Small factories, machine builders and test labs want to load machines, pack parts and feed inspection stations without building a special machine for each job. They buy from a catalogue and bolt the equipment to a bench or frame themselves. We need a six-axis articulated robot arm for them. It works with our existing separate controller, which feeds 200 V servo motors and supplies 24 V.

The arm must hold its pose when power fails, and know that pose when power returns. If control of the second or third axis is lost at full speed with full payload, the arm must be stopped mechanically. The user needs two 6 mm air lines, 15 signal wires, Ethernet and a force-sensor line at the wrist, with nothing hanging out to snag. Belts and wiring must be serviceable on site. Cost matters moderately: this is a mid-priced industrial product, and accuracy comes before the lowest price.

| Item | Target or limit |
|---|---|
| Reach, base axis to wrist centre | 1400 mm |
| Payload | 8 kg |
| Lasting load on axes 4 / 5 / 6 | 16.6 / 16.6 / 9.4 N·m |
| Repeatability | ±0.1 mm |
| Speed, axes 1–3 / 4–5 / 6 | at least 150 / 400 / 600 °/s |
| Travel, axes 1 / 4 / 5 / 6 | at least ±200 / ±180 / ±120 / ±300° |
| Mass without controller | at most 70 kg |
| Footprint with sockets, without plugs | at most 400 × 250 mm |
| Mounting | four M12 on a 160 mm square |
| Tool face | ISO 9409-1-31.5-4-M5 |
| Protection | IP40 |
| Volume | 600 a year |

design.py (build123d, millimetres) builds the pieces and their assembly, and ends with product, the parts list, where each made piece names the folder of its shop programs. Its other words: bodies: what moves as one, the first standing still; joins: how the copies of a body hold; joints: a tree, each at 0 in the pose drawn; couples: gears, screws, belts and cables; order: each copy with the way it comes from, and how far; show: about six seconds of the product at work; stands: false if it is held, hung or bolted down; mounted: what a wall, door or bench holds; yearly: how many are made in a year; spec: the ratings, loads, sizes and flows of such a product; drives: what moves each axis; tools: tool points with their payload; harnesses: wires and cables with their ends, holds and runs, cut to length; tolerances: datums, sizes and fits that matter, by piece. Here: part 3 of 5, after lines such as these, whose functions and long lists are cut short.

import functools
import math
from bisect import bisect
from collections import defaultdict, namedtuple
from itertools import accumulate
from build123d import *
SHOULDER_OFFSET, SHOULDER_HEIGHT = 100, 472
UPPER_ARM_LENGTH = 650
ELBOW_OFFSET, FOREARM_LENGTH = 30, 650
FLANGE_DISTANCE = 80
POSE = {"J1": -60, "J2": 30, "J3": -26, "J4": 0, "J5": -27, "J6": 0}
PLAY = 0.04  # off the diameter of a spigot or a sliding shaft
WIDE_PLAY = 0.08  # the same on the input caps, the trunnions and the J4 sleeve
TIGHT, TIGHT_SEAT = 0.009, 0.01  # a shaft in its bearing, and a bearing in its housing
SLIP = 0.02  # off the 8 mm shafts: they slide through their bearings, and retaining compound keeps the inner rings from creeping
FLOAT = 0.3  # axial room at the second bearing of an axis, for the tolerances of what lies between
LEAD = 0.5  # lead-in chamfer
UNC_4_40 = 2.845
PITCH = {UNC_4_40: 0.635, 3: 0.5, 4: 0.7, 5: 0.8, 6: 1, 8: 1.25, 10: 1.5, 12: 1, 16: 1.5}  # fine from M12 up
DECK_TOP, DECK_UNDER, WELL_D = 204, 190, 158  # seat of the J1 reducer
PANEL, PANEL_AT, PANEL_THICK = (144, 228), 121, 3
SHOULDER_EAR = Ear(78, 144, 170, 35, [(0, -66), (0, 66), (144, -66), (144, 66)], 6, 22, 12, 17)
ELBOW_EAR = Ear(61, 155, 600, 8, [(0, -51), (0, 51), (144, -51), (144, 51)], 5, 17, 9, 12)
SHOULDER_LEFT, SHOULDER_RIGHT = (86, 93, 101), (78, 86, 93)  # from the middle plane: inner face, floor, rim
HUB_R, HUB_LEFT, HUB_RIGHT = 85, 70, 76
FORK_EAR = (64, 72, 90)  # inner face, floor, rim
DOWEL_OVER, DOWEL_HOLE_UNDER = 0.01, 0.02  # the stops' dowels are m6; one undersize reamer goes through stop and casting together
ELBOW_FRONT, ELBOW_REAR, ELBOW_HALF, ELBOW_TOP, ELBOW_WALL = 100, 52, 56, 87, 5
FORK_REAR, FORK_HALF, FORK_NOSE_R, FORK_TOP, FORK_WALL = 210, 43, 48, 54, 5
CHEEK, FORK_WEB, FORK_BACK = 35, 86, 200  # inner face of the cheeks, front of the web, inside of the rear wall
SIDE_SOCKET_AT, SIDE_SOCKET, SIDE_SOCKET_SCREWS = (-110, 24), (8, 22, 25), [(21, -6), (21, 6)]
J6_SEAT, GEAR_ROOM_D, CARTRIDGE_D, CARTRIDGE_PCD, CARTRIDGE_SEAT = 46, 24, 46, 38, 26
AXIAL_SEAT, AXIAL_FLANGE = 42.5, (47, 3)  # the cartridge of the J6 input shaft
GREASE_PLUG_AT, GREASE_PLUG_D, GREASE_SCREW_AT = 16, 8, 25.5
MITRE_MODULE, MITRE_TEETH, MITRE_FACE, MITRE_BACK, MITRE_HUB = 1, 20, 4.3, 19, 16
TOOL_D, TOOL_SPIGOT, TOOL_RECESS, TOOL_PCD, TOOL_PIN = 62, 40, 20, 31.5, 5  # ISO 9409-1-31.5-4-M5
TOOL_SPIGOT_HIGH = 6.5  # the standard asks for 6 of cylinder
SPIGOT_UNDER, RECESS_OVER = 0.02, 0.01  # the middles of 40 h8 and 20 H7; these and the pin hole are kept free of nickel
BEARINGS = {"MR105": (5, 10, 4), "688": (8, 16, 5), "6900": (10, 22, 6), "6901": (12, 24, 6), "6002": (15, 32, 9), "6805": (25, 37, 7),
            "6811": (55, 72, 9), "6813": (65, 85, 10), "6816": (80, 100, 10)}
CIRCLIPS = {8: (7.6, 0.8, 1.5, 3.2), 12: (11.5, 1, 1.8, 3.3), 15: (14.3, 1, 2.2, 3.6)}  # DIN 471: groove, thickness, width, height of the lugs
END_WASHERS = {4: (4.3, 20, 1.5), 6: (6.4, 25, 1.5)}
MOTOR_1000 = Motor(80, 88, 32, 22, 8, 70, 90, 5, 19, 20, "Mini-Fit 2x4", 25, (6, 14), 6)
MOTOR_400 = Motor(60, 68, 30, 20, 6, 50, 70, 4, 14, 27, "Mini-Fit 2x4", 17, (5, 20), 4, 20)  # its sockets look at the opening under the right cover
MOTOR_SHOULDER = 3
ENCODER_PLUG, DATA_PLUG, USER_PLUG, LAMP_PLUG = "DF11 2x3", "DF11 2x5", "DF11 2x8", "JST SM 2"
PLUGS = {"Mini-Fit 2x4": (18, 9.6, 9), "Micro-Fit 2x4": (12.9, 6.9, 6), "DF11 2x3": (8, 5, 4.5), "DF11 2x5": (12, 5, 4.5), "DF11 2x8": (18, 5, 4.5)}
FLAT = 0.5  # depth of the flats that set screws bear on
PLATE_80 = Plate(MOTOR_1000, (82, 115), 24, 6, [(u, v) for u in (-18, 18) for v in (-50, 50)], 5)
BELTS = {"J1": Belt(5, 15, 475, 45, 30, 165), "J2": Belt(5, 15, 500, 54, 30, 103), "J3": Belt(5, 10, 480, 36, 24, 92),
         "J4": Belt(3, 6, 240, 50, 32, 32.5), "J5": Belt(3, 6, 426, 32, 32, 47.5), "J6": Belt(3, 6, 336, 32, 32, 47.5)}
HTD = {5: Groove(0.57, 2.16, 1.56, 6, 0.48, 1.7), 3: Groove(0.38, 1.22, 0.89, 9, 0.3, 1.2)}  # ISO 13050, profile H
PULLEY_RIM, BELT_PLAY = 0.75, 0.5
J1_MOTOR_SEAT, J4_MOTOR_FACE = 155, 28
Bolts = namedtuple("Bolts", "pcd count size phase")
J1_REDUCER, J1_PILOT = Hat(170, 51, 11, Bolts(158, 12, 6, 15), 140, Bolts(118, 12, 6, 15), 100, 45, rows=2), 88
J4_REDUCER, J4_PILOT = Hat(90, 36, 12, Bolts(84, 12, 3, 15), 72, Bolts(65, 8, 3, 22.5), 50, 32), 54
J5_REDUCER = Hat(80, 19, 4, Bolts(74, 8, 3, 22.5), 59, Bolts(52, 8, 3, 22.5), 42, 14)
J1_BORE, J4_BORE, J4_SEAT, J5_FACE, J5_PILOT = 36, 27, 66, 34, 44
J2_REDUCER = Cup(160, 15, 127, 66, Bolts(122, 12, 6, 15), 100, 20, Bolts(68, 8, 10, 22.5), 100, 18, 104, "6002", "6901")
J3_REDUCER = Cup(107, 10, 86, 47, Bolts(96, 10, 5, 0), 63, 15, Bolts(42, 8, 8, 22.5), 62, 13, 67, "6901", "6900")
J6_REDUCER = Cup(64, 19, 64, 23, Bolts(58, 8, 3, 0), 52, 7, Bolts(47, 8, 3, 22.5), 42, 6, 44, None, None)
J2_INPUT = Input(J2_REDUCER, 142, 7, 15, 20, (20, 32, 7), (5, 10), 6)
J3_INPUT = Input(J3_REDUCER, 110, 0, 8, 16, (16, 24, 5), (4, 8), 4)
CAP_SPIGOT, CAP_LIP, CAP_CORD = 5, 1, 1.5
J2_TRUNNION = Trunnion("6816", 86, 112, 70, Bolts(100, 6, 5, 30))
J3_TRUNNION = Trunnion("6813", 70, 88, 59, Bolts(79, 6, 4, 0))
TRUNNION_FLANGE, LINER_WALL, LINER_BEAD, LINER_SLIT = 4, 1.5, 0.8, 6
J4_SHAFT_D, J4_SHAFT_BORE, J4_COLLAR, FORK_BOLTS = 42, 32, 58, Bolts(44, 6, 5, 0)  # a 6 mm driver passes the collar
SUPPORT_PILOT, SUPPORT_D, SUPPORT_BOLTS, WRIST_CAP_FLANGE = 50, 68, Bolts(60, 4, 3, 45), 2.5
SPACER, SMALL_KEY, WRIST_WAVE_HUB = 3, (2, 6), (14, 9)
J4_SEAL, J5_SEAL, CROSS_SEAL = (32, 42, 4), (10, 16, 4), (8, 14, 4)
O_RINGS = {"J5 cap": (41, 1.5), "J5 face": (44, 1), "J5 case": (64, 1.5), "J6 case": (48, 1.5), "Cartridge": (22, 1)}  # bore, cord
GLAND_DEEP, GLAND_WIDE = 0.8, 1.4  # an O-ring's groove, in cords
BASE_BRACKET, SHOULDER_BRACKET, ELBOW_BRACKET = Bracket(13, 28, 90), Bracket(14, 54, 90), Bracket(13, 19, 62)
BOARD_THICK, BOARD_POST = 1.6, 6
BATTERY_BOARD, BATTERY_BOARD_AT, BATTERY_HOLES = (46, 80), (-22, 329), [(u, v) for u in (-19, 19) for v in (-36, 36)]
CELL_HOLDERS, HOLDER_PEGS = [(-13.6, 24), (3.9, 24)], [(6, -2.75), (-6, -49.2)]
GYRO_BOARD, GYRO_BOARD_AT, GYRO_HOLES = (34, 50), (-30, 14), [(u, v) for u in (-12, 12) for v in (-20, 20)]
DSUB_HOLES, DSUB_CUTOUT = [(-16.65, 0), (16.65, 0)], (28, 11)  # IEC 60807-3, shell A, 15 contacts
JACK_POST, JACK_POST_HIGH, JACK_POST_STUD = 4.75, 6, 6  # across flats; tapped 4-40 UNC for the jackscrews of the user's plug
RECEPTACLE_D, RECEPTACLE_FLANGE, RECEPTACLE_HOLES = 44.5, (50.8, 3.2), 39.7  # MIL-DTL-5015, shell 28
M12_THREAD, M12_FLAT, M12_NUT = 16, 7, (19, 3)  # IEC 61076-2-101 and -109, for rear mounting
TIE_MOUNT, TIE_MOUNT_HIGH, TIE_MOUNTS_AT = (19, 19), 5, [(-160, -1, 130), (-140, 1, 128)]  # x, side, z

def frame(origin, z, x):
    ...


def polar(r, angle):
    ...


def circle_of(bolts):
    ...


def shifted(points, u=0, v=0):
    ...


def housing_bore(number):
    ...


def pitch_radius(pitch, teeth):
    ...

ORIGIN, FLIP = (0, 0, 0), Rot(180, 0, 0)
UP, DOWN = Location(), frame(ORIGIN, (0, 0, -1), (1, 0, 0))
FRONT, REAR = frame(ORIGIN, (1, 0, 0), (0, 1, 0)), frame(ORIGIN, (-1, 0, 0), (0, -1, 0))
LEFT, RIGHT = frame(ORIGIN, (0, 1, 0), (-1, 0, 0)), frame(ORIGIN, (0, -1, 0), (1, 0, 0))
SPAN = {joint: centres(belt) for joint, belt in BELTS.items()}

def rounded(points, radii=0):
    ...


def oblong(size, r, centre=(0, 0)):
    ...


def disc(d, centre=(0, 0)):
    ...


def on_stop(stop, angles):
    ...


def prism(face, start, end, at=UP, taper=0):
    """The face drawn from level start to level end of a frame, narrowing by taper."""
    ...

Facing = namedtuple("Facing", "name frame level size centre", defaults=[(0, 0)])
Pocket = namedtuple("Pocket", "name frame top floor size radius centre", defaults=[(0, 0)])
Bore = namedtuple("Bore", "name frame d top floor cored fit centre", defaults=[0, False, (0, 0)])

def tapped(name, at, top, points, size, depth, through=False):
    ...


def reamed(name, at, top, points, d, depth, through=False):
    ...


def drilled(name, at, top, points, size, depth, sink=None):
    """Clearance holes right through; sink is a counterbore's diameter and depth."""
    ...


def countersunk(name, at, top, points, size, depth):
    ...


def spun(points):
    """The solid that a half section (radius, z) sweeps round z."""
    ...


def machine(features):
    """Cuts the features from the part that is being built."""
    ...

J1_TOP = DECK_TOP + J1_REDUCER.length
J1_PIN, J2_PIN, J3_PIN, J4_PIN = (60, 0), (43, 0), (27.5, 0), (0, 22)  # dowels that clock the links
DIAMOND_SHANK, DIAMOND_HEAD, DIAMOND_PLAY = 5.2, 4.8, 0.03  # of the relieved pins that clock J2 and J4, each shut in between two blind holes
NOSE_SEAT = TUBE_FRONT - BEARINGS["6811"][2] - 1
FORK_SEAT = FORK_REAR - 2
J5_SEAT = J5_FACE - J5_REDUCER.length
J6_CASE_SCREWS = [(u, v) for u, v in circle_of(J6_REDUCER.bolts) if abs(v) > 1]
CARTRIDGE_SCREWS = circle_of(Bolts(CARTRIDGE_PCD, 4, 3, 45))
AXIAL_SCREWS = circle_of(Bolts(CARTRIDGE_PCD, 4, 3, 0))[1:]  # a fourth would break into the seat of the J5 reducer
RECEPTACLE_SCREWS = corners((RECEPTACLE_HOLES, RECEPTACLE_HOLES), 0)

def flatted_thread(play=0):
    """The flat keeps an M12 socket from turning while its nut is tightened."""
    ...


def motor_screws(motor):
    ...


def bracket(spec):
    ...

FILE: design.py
def make_base_bracket():
    return bracket(BASE_BRACKET)


def make_shoulder_bracket():
    return bracket(SHOULDER_BRACKET)


def make_elbow_bracket():
    return bracket(ELBOW_BRACKET)


def board(size, holes, holders=()):
    with BuildPart() as pcb:
        with BuildSketch():
            Rectangle(*size)
            with Locations(*holes):
                Circle(1.6, mode=Mode.SUBTRACT)
            for holder in holders:
                with Locations(*shifted(HOLDER_PEGS, *holder)):
                    Circle(1.3, mode=Mode.SUBTRACT)
        extrude(amount=BOARD_THICK)
    return pcb.part


def make_battery_board():
    return board(BATTERY_BOARD, BATTERY_HOLES, CELL_HOLDERS)


def make_gyro_board():
    return board(GYRO_BOARD, GYRO_HOLES)


# ================================================================ turned pieces
# From z = start upward, outside and inside: each diameter and the z at which it ends. A groove: root diameter, from, to.
Turned = namedtuple("Turned", "start outer inner cuts grooves edge", defaults=[(), (), (), 0.3])


def stepped(start, steps, edge, outside=True):
    """The line (radius, z) of a row of diameters, with every outside corner chamfered."""
    way, line = (1 if outside else -1), []
    for k, (d, end) in enumerate(steps):
        r = d / 2
        drops = [way * (r - steps[i][0] / 2) if 0 <= i < len(steps) else 9 for i in (k - 1, k + 1)]
        low, high = (min(edge, drop / 2, (end - start) / 3) if drop > 0.2 else 0 for drop in drops)
        line += [(r - way * low, start), (r, start + low)] if low else [(r, start)]
        line += [(r, end - high), (r - way * high, end)] if high else [(r, end)]
        start = end
    return line


def turned(spec):
    end = spec.outer[-1][1]
    inside = stepped(spec.start, spec.inner, spec.edge, False) if spec.inner else [(0, spec.start), (0, end)]
    with BuildPart() as piece:
        with BuildSketch(Plane.XZ):
            add(rounded(stepped(spec.start, spec.outer, spec.edge) + inside[::-1]))
            for root, low, high in spec.grooves:
                with Locations((root / 2, low)):
                    Rectangle(3, high - low, align=Align.MIN, mode=Mode.SUBTRACT)
        revolve(axis=Axis.Z)
        machine(spec.cuts)
    return piece.part


SET_SCREW_SIDES = [FRONT, Rot(0, 0, 90) * FRONT]


def flats(d, start, end):
    return [Facing("flat", side, d / 2 - FLAT, (d, end - start), (0, (start + end) / 2)) for side in SET_SCREW_SIDES]


def keyway(d, key, middle):
    """DIN 6885 A."""
    return Pocket("keyway", FRONT, d / 2, d / 2 - 0.6 * key[0], key, key[0] / 2, (0, middle))


def cap_spec(unit, ear):
    cup = unit.reducer
    outside, size = BEARINGS[cup.bearing][1], cup.bolts.size
    thick = unit.cap_to - unit.cap_from
    return Turned(-CAP_SPIGOT, [(cup.pilot - WIDE_PLAY, unit.cap_from), (unit.cap_d, unit.cap_to)],
                  [(housing_bore(cup.bearing), unit.cap_to - CAP_LIP), (outside - 4, unit.cap_to)],
                  [drilled("screws", UP, unit.cap_to, circle_of(cup.bolts), size, thick, (size + 5, 5)), tapped("cover", UP, unit.cap_to, ear.screws[:2], 4, thick, True)],
                  [(cup.pilot - 1.6 * CAP_CORD, -3.6, -1.5)], LEAD)


J2_FACE, J3_FACE = SHOULDER_LEFT[0], FORK_EAR[1] + J3_REDUCER.flange  # the cases' input faces
WAVE_SETBACK = CAP_SPIGOT + 1


def pulley_width(belt):
    return belt.width + 2 * (PULLEY_RIM + BELT_PLAY)


def washer_seat(unit, belt):
    """Floor of the recess in a keyed pulley, from the pulley's inner face."""
    return pulley_width(belt) - unit.end_screw - 1


def key_places(unit, belt, face):
    return -WAVE_SETBACK - unit.reducer.wave_width / 2, (unit.cap_to - CAP_LIP + belt.level - face + washer_seat(unit, belt) - 0.5) / 2


def circlip_groove(d, face, side):
    """The groove on that side of a hub's face."""
    root, thick, _, _ = CIRCLIPS[d]
    return root, *sorted((face, face + side * (thick + 0.1)))


def gland(d, name, middle):
    """The groove of an O-ring in a spigot."""
    cord = O_RINGS[name][1]
    return d - 2 * GLAND_DEEP * cord, middle - GLAND_WIDE * cord / 2, middle + GLAND_WIDE * cord / 2


def input_shaft_spec(unit, belt, face):
    """The shaft seal runs on the hardened collar; the wave generator lies against it on one side, the bearing on the other."""
    cup = unit.reducer
    (d, _, width), (tip, _, tip_width) = BEARINGS[cup.bearing], BEARINGS[cup.tip_bearing]
    shoulder, end = cup.output_thick - cup.length + FLOAT, belt.level - face + washer_seat(unit, belt) - 0.5
    return Turned(shoulder - tip_width,
                  [(tip + TIGHT, shoulder), (d, -WAVE_SETBACK), (unit.collar, unit.cap_to - CAP_LIP - width), (d, unit.cap_to - CAP_LIP), (d - PLAY, end)], (),
                  [*(keyway(d, unit.key, z) for z in key_places(unit, belt, face)), tapped("end screw", UP, end, [(0, 0)], unit.end_screw, 2 * unit.end_screw + 2)],
                  [circlip_groove(d, -WAVE_SETBACK - cup.wave_width, -1)], LEAD)


def trunnion_spec(spec, hub_face, floor):
    d, _, width = BEARINGS[spec.bearing]
    end = floor + TRUNNION_FLANGE
    return Turned(hub_face - width, [(d + TIGHT, hub_face + FLOAT), (spec.collar - WIDE_PLAY, floor), (spec.flange_d, end)], [(spec.bore, end)],
                  [drilled("screws", UP, end, circle_of(spec.bolts), spec.bolts.size, TRUNNION_FLANGE)])


def liner_spec(trunnion):
    """Keeps the harness off the trunnion's steel. It is pinched shut at its slit, and its bead springs out behind the bore."""
    bore, end = trunnion.inner[0]
    slit = Pocket("slit", REAR, bore / 2 + 2 * LINER_WALL, bore / 2 - LINER_WALL - 1, (LINER_SLIT, end - trunnion.start + 12), 2.7, (0, (trunnion.start + end) / 2))
    return Turned(trunnion.start - 2, [(bore + 2 * LINER_BEAD, trunnion.start), (bore, end), (bore + 4 * LINER_WALL, end + LINER_WALL)],
                  [(bore - 2 * LINER_WALL, end + LINER_WALL)], [slit], edge=0.2)


J2_CAP, J3_CAP = cap_spec(J2_INPUT, SHOULDER_EAR), cap_spec(J3_INPUT, ELBOW_EAR)
J2_SHAFT, J3_SHAFT = input_shaft_spec(J2_INPUT, BELTS["J2"], J2_FACE), input_shaft_spec(J3_INPUT, BELTS["J3"], J3_FACE)
J2_PIVOT, J3_PIVOT = trunnion_spec(J2_TRUNNION, HUB_RIGHT, SHOULDER_RIGHT[1]), trunnion_spec(J3_TRUNNION, ELBOW_HALF, FORK_EAR[1])
J2_LINER, J3_LINER = liner_spec(J2_PIVOT), liner_spec(J3_PIVOT)
J1_SLEEVE = Turned(BELTS["J1"].level - 4, [(J1_BORE - 2, J1_TOP + PLAY), (54, J1_TOP + 3)], [(J1_BORE - 6, J1_TOP + 3)], edge=0.8)
J4_FACE, J4_END = J4_SEAT + J4_REDUCER.length, FOREARM_LENGTH - FORK_SEAT
J4_FLANGE, J4_OUTPUT_PIN = 14, (J4_REDUCER.inner_bolts.pcd / 2, 0)
J4_SLEEVE = Turned(BELTS["J4"].level - 4, [(J4_BORE - 1, J4_FACE + 3 + PLAY), (J4_PILOT - WIDE_PLAY, J4_FACE + 7)], [(J4_BORE - 5, J4_FACE + 7)], edge=0.8)
J4_SHAFT = Turned(J4_FACE, [(J4_REDUCER.inner_d, J4_FACE + J4_FLANGE), (J4_SHAFT_D, NOSE_SEAT - 8), (J4_COLLAR, NOSE_SEAT), (BEARINGS["6811"][0] + TIGHT, J4_END)],
                  [(J4_PILOT, J4_FACE + 7), (J4_SHAFT_BORE, J4_END)],
                  [drilled("J4 output", DOWN, -J4_FACE, circle_of(J4_REDUCER.inner_bolts), 3, J4_FLANGE), reamed("reducer dowel", DOWN, -J4_FACE, [J4_OUTPUT_PIN], 3, DIAMOND_SHANK),
                   tapped("fork", UP, J4_END, circle_of(FORK_BOLTS), 5, 15.5), reamed("dowel", UP, J4_END, [J4_PIN], 5, 6)], (), LEAD)

SMALL_SHAFT, _, SMALL_WIDTH = BEARINGS["688"]
SMALL_SEAT, SMALL_LIP = housing_bore("688"), 13
WRIST_BEARING = BELTS["J5"].level - SPACER  # outer face of the bearings behind the wrist's pulleys
WRIST_SHAFT_END = BELTS["J5"].level + pulley_width(BELTS["J5"])
WRIST_CAP_END = FORK_HALF + WRIST_CAP_FLANGE
WRIST_WAVE = J6_REDUCER.wave_width
J5_WAVE, J6_WAVE = J5_FACE - 3, J6_SEAT + 3  # the collars that the wave generators stand on
J5_CLIP, J6_CLIP = J5_WAVE - WRIST_WAVE_HUB[1], J6_WAVE + WRIST_WAVE_HUB[1]
J5_KEY, J6_KEY = (J5_WAVE + J5_CLIP) / 2, (J6_WAVE + J6_CLIP) / 2
GEAR_BEARING, GEAR_TOE, GEAR_SCREW = MITRE_BACK + SPACER, 8, 15.5
J5_CAP_RING, J5_SEAL_AT = J5_FACE + 4, J5_FACE - 1
CARTRIDGE_RING, CROSS_SEAL_AT = GEAR_BEARING + 1.9, GEAR_BEARING + SMALL_WIDTH + 1
J5_SHAFT = Turned(J5_SEAT - BEARINGS["MR105"][2], [(BEARINGS["MR105"][0], J5_SEAT + FLOAT), (6.5, J5_SEAT + 3), (SMALL_SHAFT, J5_WAVE),
                                                   (J5_SEAL[0], WRIST_BEARING - SMALL_WIDTH), (SMALL_SHAFT - SLIP, WRIST_BEARING), (SMALL_SHAFT - PLAY, WRIST_SHAFT_END)], (),
                  [keyway(SMALL_SHAFT, SMALL_KEY, J5_KEY), *flats(SMALL_SHAFT, BELTS["J5"].level + 1, WRIST_SHAFT_END + 1)], [circlip_groove(SMALL_SHAFT, J5_CLIP, -1)])
J6_SHAFT = Turned(GEAR_TOE, [(SMALL_SHAFT - PLAY, GEAR_BEARING), (SMALL_SHAFT - SLIP, J6_SEAT), (10, J6_WAVE), (SMALL_SHAFT, J6_CLIP + 3)], (),
                  [keyway(SMALL_SHAFT, SMALL_KEY, J6_KEY), *flats(SMALL_SHAFT, GEAR_TOE - 1, MITRE_BACK - 1)], [circlip_groove(SMALL_SHAFT, J6_CLIP, 1)])
CROSS_SHAFT = Turned(GEAR_TOE, [(SMALL_SHAFT - PLAY, GEAR_BEARING), (SMALL_SHAFT - SLIP, WRIST_BEARING), (SMALL_SHAFT - PLAY, WRIST_SHAFT_END)], (),
                     [*flats(SMALL_SHAFT, GEAR_TOE - 1, MITRE_BACK - 1), *flats(SMALL_SHAFT, BELTS["J6"].level + 1, WRIST_SHAFT_END + 1)])
J5_CAP = Turned(J5_FACE - 1.5, [(J5_PILOT - PLAY, FORK_HALF), (60, WRIST_CAP_END)], [(SMALL_SEAT, WRIST_BEARING), (SMALL_LIP, WRIST_CAP_END)],
                [drilled("screws", UP, WRIST_CAP_END, circle_of(J5_REDUCER.inner_bolts), 3, WRIST_CAP_FLANGE)], [gland(J5_PILOT, "J5 cap", J5_CAP_RING)])
SUPPORT_CAP = Turned(CHEEK + 1, [(SUPPORT_PILOT - PLAY, FORK_HALF), (SUPPORT_D, WRIST_CAP_END)], [(housing_bore("6805"), WRIST_BEARING), (33, WRIST_CAP_END)],
                     [drilled("screws", UP, WRIST_CAP_END, circle_of(SUPPORT_BOLTS), 3, WRIST_CAP_FLANGE)])
CROSS_CARTRIDGE = Turned(GEAR_BEARING, [(GEAR_ROOM_D - PLAY, CARTRIDGE_SEAT), (CARTRIDGE_D, CARTRIDGE_SEAT + 4), (28, WRIST_BEARING - BEARINGS["6805"][2] - FLOAT),
                                        (BEARINGS["6805"][0], WRIST_BEARING)],
                         [(SMALL_SEAT, GEAR_BEARING + SMALL_WIDTH), (CROSS_SEAL[1], CROSS_SEAL_AT + CROSS_SEAL[2]), (SMALL_LIP - 1, WRIST_BEARING - SMALL_WIDTH),
                          (SMALL_SEAT, WRIST_BEARING)],
                         [drilled("screws", UP, CARTRIDGE_SEAT + 4, CARTRIDGE_SCREWS, 3, 4)], [gland(GEAR_ROOM_D, "Cartridge", CARTRIDGE_RING)])
AXIAL_CARTRIDGE = Turned(GEAR_BEARING, [(GEAR_ROOM_D - PLAY, AXIAL_SEAT), (AXIAL_FLANGE[0], AXIAL_SEAT + AXIAL_FLANGE[1]), (GEAR_ROOM_D, J6_SEAT)],
                         [(SMALL_SEAT, GEAR_BEARING + SMALL_WIDTH), (SMALL_LIP, J6_SEAT - SMALL_WIDTH), (SMALL_SEAT, J6_SEAT)],
                         [countersunk("screws", UP, AXIAL_SEAT + AXIAL_FLANGE[1], AXIAL_SCREWS, 3, AXIAL_FLANGE[1])])
NOSE_RING_LENGTH = FOREARM_LENGTH - FORK_REAR - NOSE_SEAT - BEARINGS["6811"][2] - WIDE_PLAY
NOSE_RING = Turned(0, [(J4_COLLAR + 2, NOSE_RING_LENGTH)], [(BEARINGS["6811"][0] + 0.2, NOSE_RING_LENGTH)])
SPACER_RING = Turned(0, [(10.5, SPACER)], [(SMALL_SHAFT + 0.1, SPACER)], edge=0.1)
GREASE_PLUG = Turned(-12, [(GREASE_PLUG_D - 0.06, -1.5), (GREASE_PLUG_D + 4, 0)], (), [tapped("pulling thread", UP, 0, [(0, 0)], 4, 4)],
                     [(GREASE_PLUG_D - 1.6, -10, -8.5)])
J6_FACE, J6_PIN = J6_SEAT + J6_REDUCER.length, (0, -TOOL_PCD / 2)
TOOL_COLLAR, TOOL_SINK = FLANGE_DISTANCE - TOOL_SPIGOT_HIGH, (6, 3)
TOOL_FLANGE = Turned(J6_FACE - 2, [(TOOL_RECESS - PLAY, J6_FACE), (J6_REDUCER.output_d, J6_FACE + 0.5), (TOOL_D, TOOL_COLLAR), (TOOL_SPIGOT - SPIGOT_UNDER, FLANGE_DISTANCE)],
                     [(12, TOOL_COLLAR), (TOOL_RECESS + RECESS_OVER, FLANGE_DISTANCE)],
                     [drilled("screws", UP, TOOL_COLLAR, circle_of(J6_REDUCER.output_bolts), 3, TOOL_COLLAR - J6_FACE, TOOL_SINK),
                      tapped("tool", UP, FLANGE_DISTANCE, circle_of(Bolts(TOOL_PCD, 4, 5, 45)), 5, FLANGE_DISTANCE - J6_FACE, True),
                      reamed("tool pin", UP, FLANGE_DISTANCE, [(0, TOOL_PCD / 2)], TOOL_PIN, FLANGE_DISTANCE - J6_FACE, True),
                      reamed("J6 dowel", DOWN, -J6_FACE, [(J6_PIN[0], -J6_PIN[1])], 3, 5.4)])


def make_j2_input_cap():
    return turned(J2_CAP)


def make_j3_input_cap():
    return turned(J3_CAP)


def make_j2_input_shaft():
    return turned(J2_SHAFT)


def make_j3_input_shaft():
    return turned(J3_SHAFT)


def make_j2_trunnion():
    return turned(J2_PIVOT)


def make_j3_trunnion():
    return turned(J3_PIVOT)


def make_j2_liner():
    return turned(J2_LINER)


def make_j3_liner():
    return turned(J3_LINER)


def make_j1_sleeve():
    return turned(J1_SLEEVE)


def make_j4_sleeve():
    return turned(J4_SLEEVE)


def make_j4_shaft():
    return turned(J4_SHAFT)


def make_j5_input_shaft():
    return turned(J5_SHAFT)


def make_j6_input_shaft():
    return turned(J6_SHAFT)


def make_cross_shaft():
    return turned(CROSS_SHAFT)


def make_j5_cap():
    return turned(J5_CAP)


def make_support_cap():
    return turned(SUPPORT_CAP)


def make_cross_cartridge():
    return turned(CROSS_CARTRIDGE)


def make_axial_cartridge():
    return turned(AXIAL_CARTRIDGE)


def make_nose_ring():
    return turned(NOSE_RING)


def make_spacer_ring():
    return turned(SPACER_RING)


def make_grease_plug():
    return turned(GREASE_PLUG)


def make_tool_flange():
    return turned(TOOL_FLANGE)


# ================================================================ bought parts
def ring(inside, outside, start, end):
    return spun([(inside / 2, start), (outside / 2, start), (outside / 2, end), (inside / 2, end)])


def screw(standard, d, length):
    r, tip = d / 2, 0.12 * d
    if standard == "ISO4762":
        head, key = {3: (5.5, 2.5), 4: (7, 3), 5: (8.5, 4), 6: (10, 5), 8: (13, 6), 10: (16, 8)}[d]
        top, outline = d, [(r, 0), (head / 2, 0), (head / 2, 0.9 * d), (head / 2 - 0.1 * d, d)]
    elif standard == "ISO7380":
        head, key = {3: (5.7, 2), 4: (7.6, 2.5), 5: (9.5, 3), 6: (10.5, 4)}[d]
        top, outline = 0.55 * d, [(r, 0), (head / 2, 0), (head / 2, 0.08 * d), (0.4 * head, 0.33 * d), (0.25 * head, 0.55 * d)]
    elif standard == "ISO10642":
        top, key, outline = 0, {3: 2, 5: 3, 6: 4}[d], [(r, -0.62 * d), (1.12 * d, 0)]
    else:
        top, key, outline = 0, d / 2, [(r, 0)]
    with BuildPart() as fastener:
        add(spun([(0, -length), (r - tip, -length), (r, tip - length), *outline, (0, top)]))
        with BuildSketch(Plane.XY.offset(top)):
            RegularPolygon(key / 2, 6, major_radius=False)
        extrude(amount=-0.45 * d, mode=Mode.SUBTRACT)
    return fastener.part


def bearing_ring(number, inner):
    bore, outside, width = BEARINGS[number]
    land = bore + 0.32 * (outside - bore)
    if inner:
        return turned(Turned(0, [(land, width)], [(bore, width)], edge=0.25))
    return turned(Turned(0, [(outside, width)], [(outside + bore - land, 0.3), (land + 0.1, width - 0.3), (outside + bore - land, width)], edge=0.25))


def washer(bore, outside, thick):
    return ring(bore, outside, 0, thick)


def shaft_seal(bore, outside, width):
    """Its open side, at z = 0, faces the grease."""
    r, rim, wall = bore / 2, outside / 2, (outside - bore) / 8
    return spun([(r, 1), (r + wall, 0.5), (r + 1.5 * wall, width - wall), (rim - wall, width - wall), (rim - wall, 0), (rim, 0), (rim, width), (r + 0.8, width), (r, 2)])


def o_ring(bore, cord):
    return Solid.make_torus((bore + cord) / 2, cord / 2)


def diamond_pin(d):
    """Four flats relieve the head along x, toward the joint's axis, and leave two lands that clock the link."""
    with BuildPart() as pin:
        add(dowel(d, DIAMOND_SHANK, DOWEL_OVER))
        add(dowel(d - DIAMOND_PLAY, DIAMOND_SHANK + DIAMOND_HEAD))
        with BuildSketch(Plane.XY.offset(DIAMOND_SHANK)):
            Circle(d)
            Polygon((0.4 * d, 0), (0, 0.8 * d), (-0.4 * d, 0), (0, -0.8 * d), mode=Mode.SUBTRACT)
        extrude(amount=DIAMOND_HEAD, mode=Mode.SUBTRACT)
    return pin.part


def dowel(d, length, over=0):
    return turned(Turned(0, [(d + over, length)]))


def parallel_key(key):
    return prism(oblong(key, key[0] / 2), 0, key[0])


def circlip(d):
    root, thick, wide, lug = CIRCLIPS[d]
    with BuildPart() as clip:
        with BuildSketch():
            Circle(root / 2 + wide)
            RectangleRounded(root / 2 + lug, 2 * lug + 1, 1, align=(Align.MIN, Align.CENTER))
            Circle(root / 2, mode=Mode.SUBTRACT)
            Rectangle(2 * d, 1, align=(Align.MIN, Align.CENTER), mode=Mode.SUBTRACT)
            with Locations(*(((root + lug) / 2, side * (lug + 1) / 2) for side in (-1, 1))):
                Circle(0.6, mode=Mode.SUBTRACT)
        extrude(amount=thick)
    return clip.part


# ---------------------------------------------------------------- HTD belts and their pulleys, which come hobbed, flanged and finish-bored
# A keyed pulley is drawn against a shoulder by the end screw of its shaft. A hub takes the set screws beside the belt.
Pulley = namedtuple("Pulley", "belt teeth bore set_screw hub keyed boss", defaults=[0, None, None, None])
J1_PULLEY = Pulley(BELTS["J1"], BELTS["J1"].driven, J1_REDUCER.bore, 5, (62, 12))
J2_PULLEY = Pulley(BELTS["J2"], BELTS["J2"].driven, BEARINGS["6002"][0], keyed=J2_INPUT, boss=(22, 3))
J3_PULLEY = Pulley(BELTS["J3"], BELTS["J3"].driven, BEARINGS["6901"][0], keyed=J3_INPUT, boss=(18, 3))
J4_PULLEY = Pulley(BELTS["J4"], BELTS["J4"].driven, J4_REDUCER.bore, 4, (44, 8))
LARGE_MOTOR_PULLEY = Pulley(BELTS["J1"], BELTS["J1"].driver, MOTOR_1000.shaft, keyed=MOTOR_1000, boss=(36, BELTS["J1"].level - J1_MOTOR_SEAT - MOTOR_SHOULDER))
J3_MOTOR_PULLEY = Pulley(BELTS["J3"], BELTS["J3"].driver, MOTOR_400.shaft, keyed=MOTOR_400, boss=(28, BELTS["J3"].level - FORK_EAR[1] - MOTOR_SHOULDER))
SMALL_PULLEY = Pulley(BELTS["J5"], BELTS["J5"].driver, SMALL_SHAFT, 3)
PULLEYS = {"J1 pulley": J1_PULLEY, "J2 pulley": J2_PULLEY, "J3 pulley": J3_PULLEY, "J4 pulley": J4_PULLEY,
           "Large motor pulley": LARGE_MOTOR_PULLEY, "J3 motor pulley": J3_MOTOR_PULLEY, "Small pulley": SMALL_PULLEY}


def tip_radius(pitch, teeth):
    return pitch_radius(pitch, teeth) - HTD[pitch].pitch_line


def hub_keyway(d, key):
    """DIN 6885, right through."""
    return prism(oblong((d / 2 + 0.4 * key[0] + 0.2, key[0]), 0, (d / 4 + 0.2 * key[0] + 0.1, 0)), -30, 30)


def set_screw_level(spec):
    return pulley_width(spec.belt) + spec.hub[1] / 2 if spec.hub else pulley_width(spec.belt) / 2


def pulley_taps(spec):
    r = spec.hub[0] / 2 if spec.hub else tip_radius(spec.belt.pitch, spec.teeth)
    return [tapped("set screw", side, r, [(0, set_screw_level(spec))], spec.set_screw, r - spec.bore / 2, True) for side in SET_SCREW_SIDES if spec.set_screw]


def pulley(spec):
    form, tip, width = HTD[spec.belt.pitch], tip_radius(spec.belt.pitch, spec.teeth), pulley_width(spec.belt)
    foot = Vector(tip - form.deep + form.root, 0) + Vector(polar(form.root, 90 + form.flank))
    head = foot + Vector(polar(form.deep, form.flank))
    with BuildSketch() as groove:
        with BuildLine():
            ThreePointArc(foot, (tip - form.deep, 0), (foot.X, -foot.Y))
            Polyline(foot, head, (head.X, -head.Y), (foot.X, -foot.Y))
        make_face()
    with BuildPart() as wheel:
        with BuildSketch(Plane.XY.offset(PULLEY_RIM)) as teeth:
            Circle(tip)
            with PolarLocations(0, spec.teeth):
                add(groove.sketch, mode=Mode.SUBTRACT)
            fillet([corner for corner in teeth.vertices() if math.hypot(corner.X, corner.Y) > tip - form.tip / 2], form.tip)
        extrude(amount=width - 2 * PULLEY_RIM)
        add([prism(disc(round(2 * tip + spec.belt.pitch)), z, z + PULLEY_RIM) for z in (0, width - PULLEY_RIM)])
        if spec.hub:
            add(prism(disc(spec.hub[0]), width, width + spec.hub[1]))
        if spec.keyed:
            add(prism(disc(spec.boss[0]), -spec.boss[1], 0))
            add(prism(disc(END_WASHERS[spec.keyed.end_screw][1] + 2), washer_seat(spec.keyed, spec.belt), width), mode=Mode.SUBTRACT)
            add(hub_keyway(spec.bore, spec.keyed.key), mode=Mode.SUBTRACT)
        Hole(spec.bore / 2)
        machine(pulley_taps(spec))
    return wheel.part


def timing_belt(joint):
    """Round the driven pulley at the origin and the motor's on +x."""
    # Its teeth go all round and fill the pulleys' grooves; drawn on the free spans only
    belt = BELTS[joint]
    form = HTD[belt.pitch]
    large, small, span = tip_radius(belt.pitch, belt.driven), tip_radius(belt.pitch, belt.driver), SPAN[joint]
    angle = math.degrees(math.acos((large - small) / span))
    with BuildPart() as band:
        with BuildSketch():
            for grow, mode in ((form.back, Mode.ADD), (0, Mode.SUBTRACT)):
                (a, b), (c, d) = polar(large + grow, angle), polar(small + grow, angle)
                with BuildLine():
                    ThreePointArc((a, b), (-large - grow, 0), (a, -b))
                    Line((a, -b), (span + c, -d))
                    ThreePointArc((span + c, -d), (span + small + grow, 0), (span + c, d))
                    Line((span + c, d), (a, b))
                make_face(mode=mode)
            free = range(3, int(span / belt.pitch) - 2)
            teeth = [Vector(polar(large - form.deep + 0.95 * form.root + 0.3, angle)) + Vector(polar(k * belt.pitch, angle - 90)) for k in free]
            with Locations(*((p.X, side * p.Y) for p in teeth for side in (-1, 1))):
                Circle(0.95 * form.root)
        extrude(amount=belt.width)
    return band.part


def mitre_gear():
    """Its apex is the origin."""
    m, r = MITRE_MODULE, MITRE_MODULE * MITRE_TEETH / 2
    cone = r * math.sqrt(2)
    base, toe = cone * math.cos(math.radians(20)), 1 - MITRE_FACE / cone

    def involute(radius):
        angle = math.acos(min(1, base / radius))
        return math.tan(angle) - angle

    def on_heel(height, across=0):
        return Vector(r + height / math.sqrt(2), across, r - height / math.sqrt(2))

    flank = [polar(cone + h * m, math.degrees((math.pi * m / 4 - 0.04) / cone + involute(cone) - involute(cone + h * m))) for h in (-1.5, -0.85, -0.4, 0, 0.5, 1)]
    heel = [on_heel(x - cone, y) for x, y in flank] + [on_heel(x - cone, -y) for x, y in flank[::-1]]
    tooth = Solid.make_loft([Wire.make_polygon([p * f for p in heel]) for f in (toe, 1)], ruled=True)
    root, back = on_heel(-1.25 * m), on_heel(-2.5 * m)
    with BuildPart() as gear:
        add(spun([(SMALL_SHAFT / 2, back.Z * toe), (back.X * toe, back.Z * toe), (root.X * toe, root.Z * toe), (root.X, root.Z),
                  (MITRE_HUB / 2, 2 * r - MITRE_HUB / 2), (MITRE_HUB / 2, MITRE_BACK), (SMALL_SHAFT / 2, MITRE_BACK)]))
        with PolarLocations(0, MITRE_TEETH):
            add(tooth)
        machine(MITRE_HOLES)
    return gear.part


MITRE_HOLES = [tapped("set screw", side, MITRE_HUB / 2, [(0, GEAR_SCREW)], 3, (MITRE_HUB - SMALL_SHAFT) / 2, True) for side in SET_SCREW_SIDES]


# ---------------------------------------------------------------- servo motors: the face is z = 0
def motor_discs(motor):
    """The z of the brake disc and of the encoder disc."""
    return -motor.stator - motor.brake / 2, -motor.stator - motor.brake - motor.encoder / 2


def motor_sockets(motor):
    """The mouths of the power and brake socket and of the encoder's: in the side that looks along +x, or in the rear end."""
    if motor.rear_sockets:
        return [Pos(0, side * motor.rear_sockets, -motor.stator - motor.brake - motor.encoder) * DOWN for side in (1, -1)]
    return [Pos(motor.side / 2, 0, z) * FRONT for z in motor_discs(motor)]


def plug_room(plug, mouth):
    wide, high, deep = PLUGS[plug]
    return prism(oblong((wide + 0.4, high + 0.4), 0), -deep, 1, mouth)


def motor_block(motor, start, end):
    with BuildPart() as block:
        with BuildSketch(Plane.XY.offset(start)):
            Rectangle(motor.side, motor.side)
            with PolarLocations(motor.pcd / 2 + motor.screw * 2, 4, 45):
                SlotCenterToCenter(motor.screw * 4, motor.screw * 2.4, mode=Mode.SUBTRACT)
            Circle(motor.side * 0.62, mode=Mode.INTERSECT)
        extrude(amount=end - start)
        add(spun(rotor_line(motor, 0.3)), mode=Mode.SUBTRACT)
        add([plug_room(plug, mouth) for plug, mouth in zip((motor.plug, ENCODER_PLUG), motor_sockets(motor))], mode=Mode.SUBTRACT)
    return block.part


def rotor_line(motor, gap):
    """Half section of the rotor: magnets, brake disc and encoder disc on their shaft."""
    r, end, (brake, encoder) = motor.journal / 2 + gap / 10, motor.shaft / 2, motor_discs(motor)
    drum, plate_r = motor.side * 0.25 + gap, motor.side * 0.28 + gap
    spans = [(plate_r, encoder - 0.5, encoder + 0.5), (plate_r, brake - 1.5, brake + 1.5), (drum, 8 - motor.stator, -motor.flange - 6)]
    line = [point for radius, low, high in spans for point in ((r, low - gap), (radius, low - gap), (radius, high + gap), (r, high + gap))]
    return [(0, line[0][1]), *line[1:], (r, MOTOR_SHOULDER), (end, MOTOR_SHOULDER), (end, motor.reach), (0, motor.reach)]


def motor_stator(motor):
    with BuildPart() as stator:
        add(motor_block(motor, -motor.stator, -motor.flange))
        add(prism(oblong((motor.side, motor.side), motor.screw), -motor.flange, 0))
        add(prism(disc(motor.pilot), 0, 2.5))
        add(spun(rotor_line(motor, 0.3)), mode=Mode.SUBTRACT)
        machine([drilled("screws", UP, 0, motor_screws(motor), motor.screw, motor.flange)])
    return stator.part


def motor_brake(motor):
    return motor_block(motor, -motor.stator - motor.brake, -motor.stator)


def motor_encoder(motor):
    end = -motor.stator - motor.brake
    return motor_block(motor, end - motor.encoder, end)


def rotor_taps(motor):
    return [tapped("end screw", UP, motor.reach, [(0, 0)], motor.end_screw, motor.end_screw + 6)] if motor.key else []


def motor_rotor(motor):
    with BuildPart() as rotor:
        add(spun(rotor_line(motor, 0)))
        machine([keyway(motor.shaft, motor.key, (MOTOR_SHOULDER + motor.reach) / 2), *rotor_taps(motor)] if motor.key else flats(motor.shaft, 4, motor.reach + 1))
    return rotor.part


# ---------------------------------------------------------------- strain wave reducers
FLEXSPLINE = 0.6  # wall


def race(r, z, size, gap=0):
    """The crossed rollers, as a ridge on the inner ring."""
    return [(r + gap, z - size - gap / 2), (r + size + 1.5 * gap, z), (r + gap, z + size + gap / 2)]


def hat_brim(hat):
    """Underside of the flexspline's brim."""
    return hat.length * 0.88


def hat_races(hat, gap=0):
    pitch = (hat_brim(hat) - hat.step) / hat.rows
    return [spot for row in range(hat.rows) for spot in race(hat.inner_d / 2, hat.step + (row + 0.5) * pitch, hat.length / 14, gap)]


def face_gland(name, face, side):
    """The groove of an O-ring on that side of a face."""
    bore, cord = O_RINGS[name]
    return ring(bore, bore + 2 * GLAND_WIDE * cord, face, face + side * GLAND_DEEP * cord)


def hat_outer(hat, holes=(), seal=None, collar=None):
    """collar: the sizes of a shaft seal for which it has a seat."""
    brim, r, flex = hat_brim(hat), hat.inner_d / 2, hat.wave_d / 2 + 0.05
    with BuildPart() as part:
        add(spun([(hat.bore / 2 + 0.03, hat.length), (hat.bore / 2 + 0.03, brim), (flex, brim), (flex, 2.5), (flex + FLEXSPLINE, 2.5), (flex + FLEXSPLINE, brim),
                  (r + 0.04, brim), *hat_races(hat, 0.04)[::-1], (r + 0.04, hat.step), (hat.d / 2 - PLAY / 2, hat.step), (hat.d / 2 - PLAY / 2, hat.length)]))
        machine([drilled("screws", UP, hat.length, circle_of(hat.outer_bolts), hat.outer_bolts.size, hat.length - hat.step), *holes])
        if seal:
            add(face_gland(seal, hat.length, -1), mode=Mode.SUBTRACT)
        if collar:
            add(ring(collar[1], collar[1] + 6, hat.length, hat.length + collar[2]))
    return part.part


def hat_taps(hat):
    return [tapped("screws", DOWN, 0, circle_of(hat.inner_bolts), hat.inner_bolts.size, 2.5 * hat.inner_bolts.size)]


def hat_inner(hat, pilot=0, holes=(), seal=None):
    """With a pilot it carries the input shaft's bearing; without, it is open for a cap."""
    brim, r, spline = hat_brim(hat), hat.inner_d / 2, hat.wave_d / 2 + FLEXSPLINE + 0.15
    front = [(spline, 2), (hat.bore / 2 + 0.03, 2), (hat.bore / 2 + 0.03, -3), ((pilot - PLAY) / 2, -3), ((pilot - PLAY) / 2, 0)]
    with BuildPart() as part:
        add(spun([*(front if pilot else [(spline, 2), (J5_PILOT / 2, 2), (J5_PILOT / 2, 0)]), (r, 0), *hat_races(hat), (r, brim - 0.3), (spline, brim - 0.3)]))
        machine([*hat_taps(hat), *holes])
        if seal:
            add(face_gland(seal, 0, 1), mode=Mode.SUBTRACT)
    return part.part


def hollow_input(hat, bore, start, end, seat):
    with BuildPart() as part:
        add(ring(bore, hat.bore - PLAY, start, end))
        add(ring(bore, hat.wave_d, 3, 3 + hat.wave_d / 6))
        machine(flats(hat.bore, *seat))
    return part.part


def cup_case(cup, holes):
    r, spline, end = cup.output_d / 2, cup.wave_d / 2 + FLEXSPLINE + 0.15, min(-cup.flange, 4 - cup.length)
    back, outside, body = cup.output_thick - cup.length + 0.5, (cup.d - PLAY) / 2, (cup.body - PLAY) / 2
    skirt = [(outside, -cup.flange), (body, -cup.flange)] if cup.body < cup.d else []
    with BuildPart() as part:
        add(spun([(cup.pilot / 2, 0), (outside, 0), *skirt, (body, end), (r + 0.04, end), *race(r, (end + back) / 2, cup.output_thick / 9, 0.04), (r + 0.04, back),
                  (spline, back + 3), (spline, -CAP_SPIGOT - 0.5), (cup.pilot / 2, -CAP_SPIGOT - 0.5)]))
        machine(holes)
    return part.part


def cup_taps(cup):
    return [tapped("screws", DOWN, cup.length, circle_of(cup.output_bolts), cup.output_bolts.size, cup.output_thick, True)]


def cup_output(cup, pin, pin_d):
    r, flex, face, back = cup.output_d / 2 - PLAY / 2, cup.wave_d / 2 + 0.05, -cup.length, cup.output_thick - cup.length
    middle = (min(-cup.flange, 4 - cup.length) + back + 0.5) / 2
    if cup.bearing:
        _, seat, width = BEARINGS[cup.tip_bearing]
        mouth, hub = -WAVE_SETBACK, [(seat / 2, back), (seat / 2, back - width), (seat / 2 - 2, back - width), (seat / 2 - 2, face + 3), (0, face + 3), (0, face)]
    else:
        mouth, hub = -2, [(0, back), (0, face + 2.5), (TOOL_RECESS / 2, face + 2.5), (TOOL_RECESS / 2, face)]
    neck = min(flex, r - FLEXSPLINE - 1)
    with BuildPart() as part:
        add(spun([*hub, (r, face), *race(r, middle, cup.output_thick / 9), (r, back), (neck + FLEXSPLINE, back), (flex + FLEXSPLINE, back + 5),
                  (flex + FLEXSPLINE, mouth), (flex, mouth), (flex, back + 5), (neck, back)]))
        machine([cup_taps(cup)[0]._replace(depth=cup.output_thick - 2 * PITCH[cup.output_bolts.size]), reamed("dowel", DOWN, cup.length, [(pin[0], -pin[1])], pin_d, 5)])
    return part.part


def wave_generator(d, width, bore, key, hub=None):
    """Cam and thin ball bearing, standing on z = 0."""
    ball = width / 4
    with BuildPart() as part:
        add(ring(bore, d, 0, width))
        if hub:
            add(ring(bore, hub[0], 0, hub[1]))
        add([ring(d - 5 * ball, d - 1.5 * ball, z, z + ball) for z in (0, width - ball)], mode=Mode.SUBTRACT)
        add(hub_keyway(bore, key), mode=Mode.SUBTRACT)
    return part.part


def cup_wave_generator(unit):
    cup = unit.reducer
    return wave_generator(cup.wave_d, cup.wave_width, BEARINGS[cup.bearing][0], unit.key)


def j1_wave_generator():
    start = BELTS["J1"].level - DECK_TOP
    screws = start + set_screw_level(J1_PULLEY)
    return hollow_input(J1_REDUCER, J1_BORE, start, J1_REDUCER.length - 1, (screws - 5, screws + 5))


def j4_wave_generator():
    end = J4_FACE - BELTS["J4"].level
    screws = end - set_screw_level(J4_PULLEY)
    return hollow_input(J4_REDUCER, J4_BORE, -2, end, (screws - 4, screws + 4))


J2_CASE_HOLES = [tapped("screws", UP, 0, circle_of(J2_REDUCER.bolts), 6, 11.5)]
J3_CASE_HOLES = [drilled("screws", UP, 0, circle_of(J3_REDUCER.bolts), 5, J3_REDUCER.flange)]
J4_SEAL_SEAT = Bore("seal seat", DOWN, J4_SEAL[1], 3, 3 - J4_SEAL[2])
J6_CASE_HOLES = [drilled("screws", UP, 0, J6_CASE_SCREWS, 3, J6_REDUCER.flange)]


# ---------------------------------------------------------------- sockets and fittings: the panel's face is z = 0
def fitting(thread, length, flats_across, collar, nose, reach, bore, inner_bore=0):
    with BuildPart() as part:
        with BuildSketch():
            RegularPolygon(flats_across / 2, 6, major_radius=False)
        extrude(amount=collar)
        add([prism(disc(thread), -length, 0), prism(disc(nose), collar, reach)])
        if bore:
            add(prism(disc(bore), collar + 1, reach), mode=Mode.SUBTRACT)
        if inner_bore:
            add(prism(disc(inner_bore), -length, reach), mode=Mode.SUBTRACT)
    return part.part


RECEPTACLE_BACK, M12_BACK, DSUB_BACK = PANEL_THICK + 11, PANEL_THICK + 6, 7
RECEPTACLE_TAPS = tapped("screws", UP, -PANEL_THICK, RECEPTACLE_SCREWS, 3, RECEPTACLE_FLANGE[1], True)


def receptacle():
    """It comes through the panel from behind with its wires on, and is held by four screws in its flange."""
    side, thick = RECEPTACLE_FLANGE
    with BuildPart() as part:
        add([prism(oblong((side, side), 4), -PANEL_THICK - thick, -PANEL_THICK), prism(disc(RECEPTACLE_D), -PANEL_THICK, 18), prism(disc(41), -RECEPTACLE_BACK, -PANEL_THICK)])
        add(prism(disc(38), 3, 18), mode=Mode.SUBTRACT)
        machine([RECEPTACLE_TAPS])
    return part.part


def socket_nut():
    with BuildPart() as part:
        with BuildSketch():
            RegularPolygon(M12_NUT[0] / 2, 6, major_radius=False)
            Circle(M12_THREAD / 2, mode=Mode.SUBTRACT)
        extrude(amount=M12_NUT[1])
    return part.part


def m12_socket(nose, bore):
    """It comes through the panel from behind with its wires on, and is held by a nut."""
    with BuildPart() as part:
        add([prism(disc(20), -M12_BACK, -PANEL_THICK), prism(flatted_thread(), -PANEL_THICK, 6), prism(disc(nose), 6, 12)])
        add(prism(disc(bore), 2, 12), mode=Mode.SUBTRACT)
    return part.part


def air_elbow():
    with BuildPart() as part:
        add(fitting(12, 8, 13, 3, 10, 10, 0))
        add([prism(disc(10, (0, 10)), -5.5, 14, FRONT), prism(disc(11, (0, 10)), 14, 17, FRONT)])
        add([prism(disc(4), -8, 10), prism(disc(6, (0, 10)), -2.5, 17, FRONT)], mode=Mode.SUBTRACT)
    return part.part


def lamp():
    with BuildPart() as part:
        Cylinder(8, 12, align=(Align.CENTER, Align.CENTER, Align.MIN))
        fillet(part.edges().sort_by(Axis.Z)[-1], 6)
        add(prism(disc(12), -12, 0))
    return part.part


USER_HEADER, SIDE_HEADER = Pos(0, 0, -DSUB_BACK) * DOWN, Rot(0, 0, 90) * DOWN


def dsub_shell(grow=0):
    return rounded([(-11.5 - grow, -4 - grow), (11.5 + grow, -4 - grow), (12.8 + grow, 4 + grow), (-12.8 - grow, 4 + grow)], 2 + grow)


def user_socket():
    with BuildPart() as part:
        add([prism(oblong((39.2, 12.5), 1.5), 0, 1), prism(dsub_shell(), 1, 7), prism(oblong((DSUB_CUTOUT[0] - 1, DSUB_CUTOUT[1] - 1), 2.5), -DSUB_BACK, 0)])
        add(plug_room(USER_PLUG, USER_HEADER), mode=Mode.SUBTRACT)
        with Locations(*DSUB_HOLES):
            Hole(1.6)
        with Locations(*((2.74 * (k / 2 - 3.5), 1.42 * (-1) ** k, 7) for k in range(15))):
            Hole(0.55, 4)
    return part.part


JACK_THREAD = tapped("jackscrew", UP, JACK_POST_HIGH, [(0, 0)], UNC_4_40, 4.5)


def jack_post():
    with BuildPart() as part:
        with BuildSketch():
            RegularPolygon(JACK_POST / 2, 6, major_radius=False)
        extrude(amount=JACK_POST_HIGH)
        add(prism(disc(3), -JACK_POST_STUD, 0))
        with Locations((0, 0, JACK_POST_HIGH)):
            Hole(UNC_4_40 / 2, JACK_THREAD.depth)
    return part.part


def dust_cap():
    with BuildPart() as part:
        add(prism(rounded([(-20, 3), (20, 3), (17, 15), (-17, 15)], [0, 0, 9, 9]), -6.5, 6.5, RIGHT))
        add(prism(dsub_shell(-0.2), 0, 7), mode=Mode.SUBTRACT)
        add([prism(oblong((7, 6), 0, post), 0, JACK_POST_HIGH + 1.5) for post in DSUB_HOLES], mode=Mode.SUBTRACT)
    return part.part


def side_socket():
    """An angled socket whose mouth looks along +x."""
    deep, high, out = SIDE_SOCKET
    with BuildPart() as part:
        add([prism(oblong((deep, high), 1.5), 0, out), prism(oblong((25, 19), 2, (12.5, 0)), 0, 2)])
        add(prism(oblong((12, 8), 0, (0, out - 8)), -1, deep, FRONT), mode=Mode.SUBTRACT)
        add(plug_room(DATA_PLUG, SIDE_HEADER), mode=Mode.SUBTRACT)
        with Locations(*SIDE_SOCKET_SCREWS):
            Hole(1.6)
    return part.part


def board_post():
    with BuildPart() as part:
        with BuildSketch():
            RegularPolygon(2.75, 6, major_radius=False)
        extrude(amount=BOARD_POST)
        add(prism(disc(3), -6, 0))
        add(prism(disc(3), 0.6, BOARD_POST), mode=Mode.SUBTRACT)
    return part.part


def tie_mount():
    with BuildPart() as part:
        add([prism(oblong(TIE_MOUNT, 2), 0, 2), prism(oblong((10, 7), 1), 2, TIE_MOUNT_HIGH)])
        add(prism(oblong((5, 8), 0), 2, 3.6), mode=Mode.SUBTRACT)
    return part.part


# ================================================================ the links as they stand
BASE = Rot(0, 0, -90)
SHOULDER = BASE * Rot(0, 0, POSE["J1"])
ARM = SHOULDER * Pos(SHOULDER_OFFSET, 0, SHOULDER_HEIGHT) * Rot(0, -POSE["J2"], 0)
ELBOW = ARM * Pos(0, 0, UPPER_ARM_LENGTH) * Rot(0, -POSE["J3"], 0)
FORK = ELBOW * Pos(FOREARM_LENGTH, 0, ELBOW_OFFSET) * Rot(POSE["J4"], 0, 0)
WRIST = FORK * Rot(0, -POSE["J5"], 0)
FLANGE = WRIST * Rot(POSE["J6"], 0, 0)

PLACES, BODIES, JOINS, MOTOR_PLACES, BELT_DRIVES = defaultdict(list), defaultdict(list), [], {}, defaultdict(dict)
SCREW_KINDS = {"Cap screw": "ISO4762", "Button screw": "ISO7380", "Countersunk screw": "ISO10642", "Set screw": "ISO4026", "Earth screw": "ISO7380"}
WASHERS = {4: (4.3, 9, 0.8), 5: (5.3, 10, 1)}  # ISO 7089
LOCK_WASHER = (4.3, 8, 1)  # DIN 6798 A, as squeezed


def point(at, x=0, y=0, z=0):
    return [round(v, 4) for v in (at * Pos(x, y, z)).position]


def way(at, x=0, y=0, z=1):
    return [round(v, 6) for v in (at * Pos(x, y, z)).position - at.position]


def up(at, level):
    return at * Pos(0, 0, level)


def fit(piece, body, *places):
    """Gives a piece its places on a body, and returns the names of these copies."""
    names = [f"{piece}-{len(PLACES[piece]) + k + 1}" for k in range(len(places))]
    PLACES[piece] += places
    BODIES[body] += names
    return names


def put(names, at, travel):
    """A step of the assembly: these come down the z of a frame."""
    return {"put": names, "from": way(at), "travel": travel}


def led_in(names, at, *moves):
    """The same round a corner; the moves lead from its place outward."""
    return {"put": names, "path": [way(at, *move) for move in moves]}


def group(name, *steps):
    return {"group": name, "steps": list(steps)}

def screws(kind, body, at, level, points):
    return put(fit(kind, body, *(at * Pos(u, v, level) for u, v in points)), at, int(kind.rpartition("x")[2]) + 5)


def screws_from_aside(kind, body, at, level, points):
    """Screws round a long piece: each is brought in from its own side."""
    return [led_in(fit(kind, body, at * Pos(u, v, level)), at, (0, 0, int(kind.rpartition("x")[2]) + 2), (2 * u, 2 * v, 0)) for u, v in points]


def pressed(names, into, join="press"):
    JOINS.extend([name, into[0], join] for name in names)
    return names


def bearing(number, at, inner_body, outer_body):
    return fit(f"Bearing {number} inner ring", inner_body, at) + fit(f"Bearing {number} outer ring", outer_body, at)


def set_screws(size, body, at, shaft, level):
    length = {3: 4, 4: 6, 5: 8}[size]
    return [screws(f"Set screw M{size}x{length}", body, at * side, shaft / 2 - FLAT + length, [(0, level)]) for side in SET_SCREW_SIDES]


def shaft_key(key, body, at, shaft, level):
    return put(fit(f"Key {key[0]}x{key[1]}", body, at * FRONT * Pos(0, level, shaft / 2 - 0.6 * key[0])), at * FRONT, 10)


def clipped(d, body, shaft, at):
    """A circlip is opened with pliers and goes over the shaft's end, down to the face of a hub."""
    return put(pressed(fit(f"Circlip {d}", body, at), shaft, "snap"), at, 35)


def face_ring(name, body, floor):
    """An O-ring is laid on the floor of its groove."""
    return put(fit(f"{name} O-ring", body, up(floor, GLAND_DEEP * O_RINGS[name][1] / 2)), floor, 35)


def end_screw(size, body, at, seat):
    return [put(fit(f"End washer M{size}", body, up(at, seat)), at, 15),
            screws(f"Button screw M{size}x{size + 6}", body, at, seat + END_WASHERS[size][2], [(0, 0)])]


def driven_pulley(joint, piece, spec, body, at, comes):
    BELT_DRIVES[joint]["driven"] = wheel = fit(piece, body, at)
    return [put(wheel, comes, 30), *(set_screws(spec.set_screw, body, at, spec.bore, set_screw_level(spec)) if spec.set_screw else [])]


TURNED_OVER = frame(ORIGIN, (0, 0, -1), (0, 1, 0))  # swaps x and y, so that set screws stay over their flats


def motor_unit(joint, watts, motor, body, at, sockets, plate_name, plate_spec, pulley_name, pulley_spec, level):
    """Motor, plate and pulley, built on the bench. at: the motor's face; sockets: the angle to which these look."""
    MOTOR_PLACES[joint] = place = at * Rot(0, 0, sockets)
    rotor = f"{joint} rotor"
    case = [name for part in ("stator", "brake", "encoder") for name in fit(f"Motor {watts} W {part}", body, place)]
    wheel_at = up(place, level)
    BELT_DRIVES[joint].update(motor=motor, case=case, rotor=fit(f"Motor {watts} W rotor", rotor, place), driver=fit(pulley_name, rotor, wheel_at))
    length, wheel = (motor.flange + plate_spec.thick) // 2 * 2, put(BELT_DRIVES[joint]["driver"], at, 30)
    if motor.key:
        fastened = [shaft_key(motor.key, rotor, place, motor.shaft, (MOTOR_SHOULDER + motor.reach) / 2), wheel,
                    *end_screw(motor.end_screw, rotor, wheel_at, washer_seat(motor, pulley_spec.belt))]
    else:
        fastened = [wheel, *set_screws(pulley_spec.set_screw, rotor, wheel_at, motor.shaft, set_screw_level(pulley_spec))]
    return group(f"{joint} motor unit",
                 {"put": case + BELT_DRIVES[joint]["rotor"]},
                 put(fit(plate_name, body, at), at, 40),
                 screws(f"Cap screw M{motor.screw}x{length}", body, at * FLIP, motor.flange, motor_screws(motor)),
                 *fastened)


def tensioned(joint, body, belt_at, seat, slots, kind):
    """The belt goes on, the plate is pulled back along its slots, and its screws are tightened."""
    BELT_DRIVES[joint]["belt"] = belt = fit(f"{joint} belt", body, up(belt_at, BELTS[joint].level + PULLEY_RIM + BELT_PLAY))
    size = int(kind.rpartition("M")[2][0])
    return [{"put": belt, "in_place": "wound"},
            put(fit(f"Washer M{size}", body, *(seat * Pos(u, v) for u, v in slots)), seat, 10),
            screws(kind, body, seat, WASHERS[size][2], slots)]


def input_unit(joint, unit, spec, at, face, fixed, moving):
    """The input shaft of J2 or J3. A circlip keeps the wave generator; the end screw clamps pulley and bearing against the collar."""
    cup, belt, body = unit.reducer, BELTS[joint], f"{joint} input"
    d, _, width = BEARINGS[cup.bearing]
    shaft, cap = fit(f"{joint} input shaft", body, at), fit(f"{joint} input cap", fixed, at)
    outer = bearing(cup.bearing, up(at, unit.cap_to - CAP_LIP - width), body, fixed)
    inner = bearing(cup.tip_bearing, up(at, cup.output_thick - cup.length + FLOAT - BEARINGS[cup.tip_bearing][2]), body, moving)
    pressed(outer[1:], cap)
    pressed(inner[:1], shaft)
    keys, seat = key_places(unit, belt, face), belt.level - face + washer_seat(unit, belt)
    return [group(f"{joint} cap", {"put": cap}, put(outer, at * FLIP, 30),
                  put(pressed(fit(f"{joint} shaft seal", fixed, up(at, 0.5 - CAP_SPIGOT)), cap), at * FLIP, 20),
                  put(fit(f"{joint} O-ring", fixed, up(at, -2.55)), at * FLIP, 10)),
            group(f"{joint} input unit", {"put": shaft}, shaft_key(unit.key, body, at, d, keys[0]),
                  put(fit(f"{joint} wave generator", body, up(at, -WAVE_SETBACK) * FLIP), at * FLIP, 70),
                  clipped(d, body, shaft, up(at, -WAVE_SETBACK - cup.wave_width) * FLIP), put(inner, at * FLIP, 20),
                  put([f"@{joint} cap"], at, 50), shaft_key(unit.key, body, at, d, keys[1]),
                  *driven_pulley(joint, f"{joint} pulley", spec, body, up(at, belt.level - face), at),
                  *end_screw(unit.end_screw, body, at, seat)),
            put([f"@{joint} input unit"], at, 100)]


def stop_unit(joint, stop, body, link, at, lengths):
    """The stop is screwed down, its two holes are drilled and reamed through it into the link, and the dowels are pressed through both."""
    (d, length), arc = stop.dowel, fit(f"{joint} stop", body, at)
    dowels = fit(f"Dowel {d}x{length}", body, *(at * Pos(u, v, stop.thick - length) for u, v in on_stop(stop, stop.dowels)))
    return [put(arc, at, 30),
            *(screws(f"Countersunk screw M{stop.size}x{long}", body, at, stop.thick, [spot]) for long, spot in zip(lengths, on_stop(stop, stop.screws))),
            put(pressed(pressed(dowels, link), arc), at, length + 5)]


def first_axis():
    deck, belt = up(BASE, DECK_TOP), BASE * Rot(0, 0, 180)
    motor = belt * Pos(SPAN["J1"], 0, J1_MOTOR_SEAT)
    steps = [{"put": fit("Base", "base", BASE)}]
    output = fit("J1 flexspline", "shoulder", up(SHOULDER, DECK_TOP))
    return steps + [
        group("J1 reducer", {"put": output + fit("J1 circular spline", "base", deck) + fit("J1 wave generator", "J1 input", deck)},
              put(pressed(fit("Dowel 5x10", "shoulder", SHOULDER * Pos(*J1_PIN, J1_TOP - 5)), output), BASE, 15),
              *driven_pulley("J1", "J1 pulley", J1_PULLEY, "J1 input", up(BASE, BELTS["J1"].level), DOWN),
              put(fit("J1 sleeve", "shoulder", SHOULDER), BASE, 110)),
        group("shoulder", {"put": fit("Shoulder", "shoulder", SHOULDER)}, put(["@J1 reducer"], DOWN, 30),
              screws("Cap screw M6x50", "shoulder", SHOULDER * DOWN, -DECK_TOP - J1_REDUCER.step, circle_of(J1_REDUCER.outer_bolts))),
        put(["@shoulder"], BASE, 120),
        screws("Cap screw M6x25", "base", BASE * DOWN, -DECK_UNDER, circle_of(J1_REDUCER.inner_bolts)),
        motor_unit("J1", 1000, MOTOR_1000, "base", motor, 180, "Large motor plate", PLATE_80, "Large motor pulley", LARGE_MOTOR_PULLEY, BELTS["J1"].level - J1_MOTOR_SEAT),
        led_in(["@J1 motor unit"], BASE, (0, 0, 110), (-24, 0, 0), (0, 0, 130), (-120, 0, 0)),
        *tensioned("J1", "base", belt, up(motor, PLATE_80.thick), PLATE_80.slots, "Cap screw M5x16")]
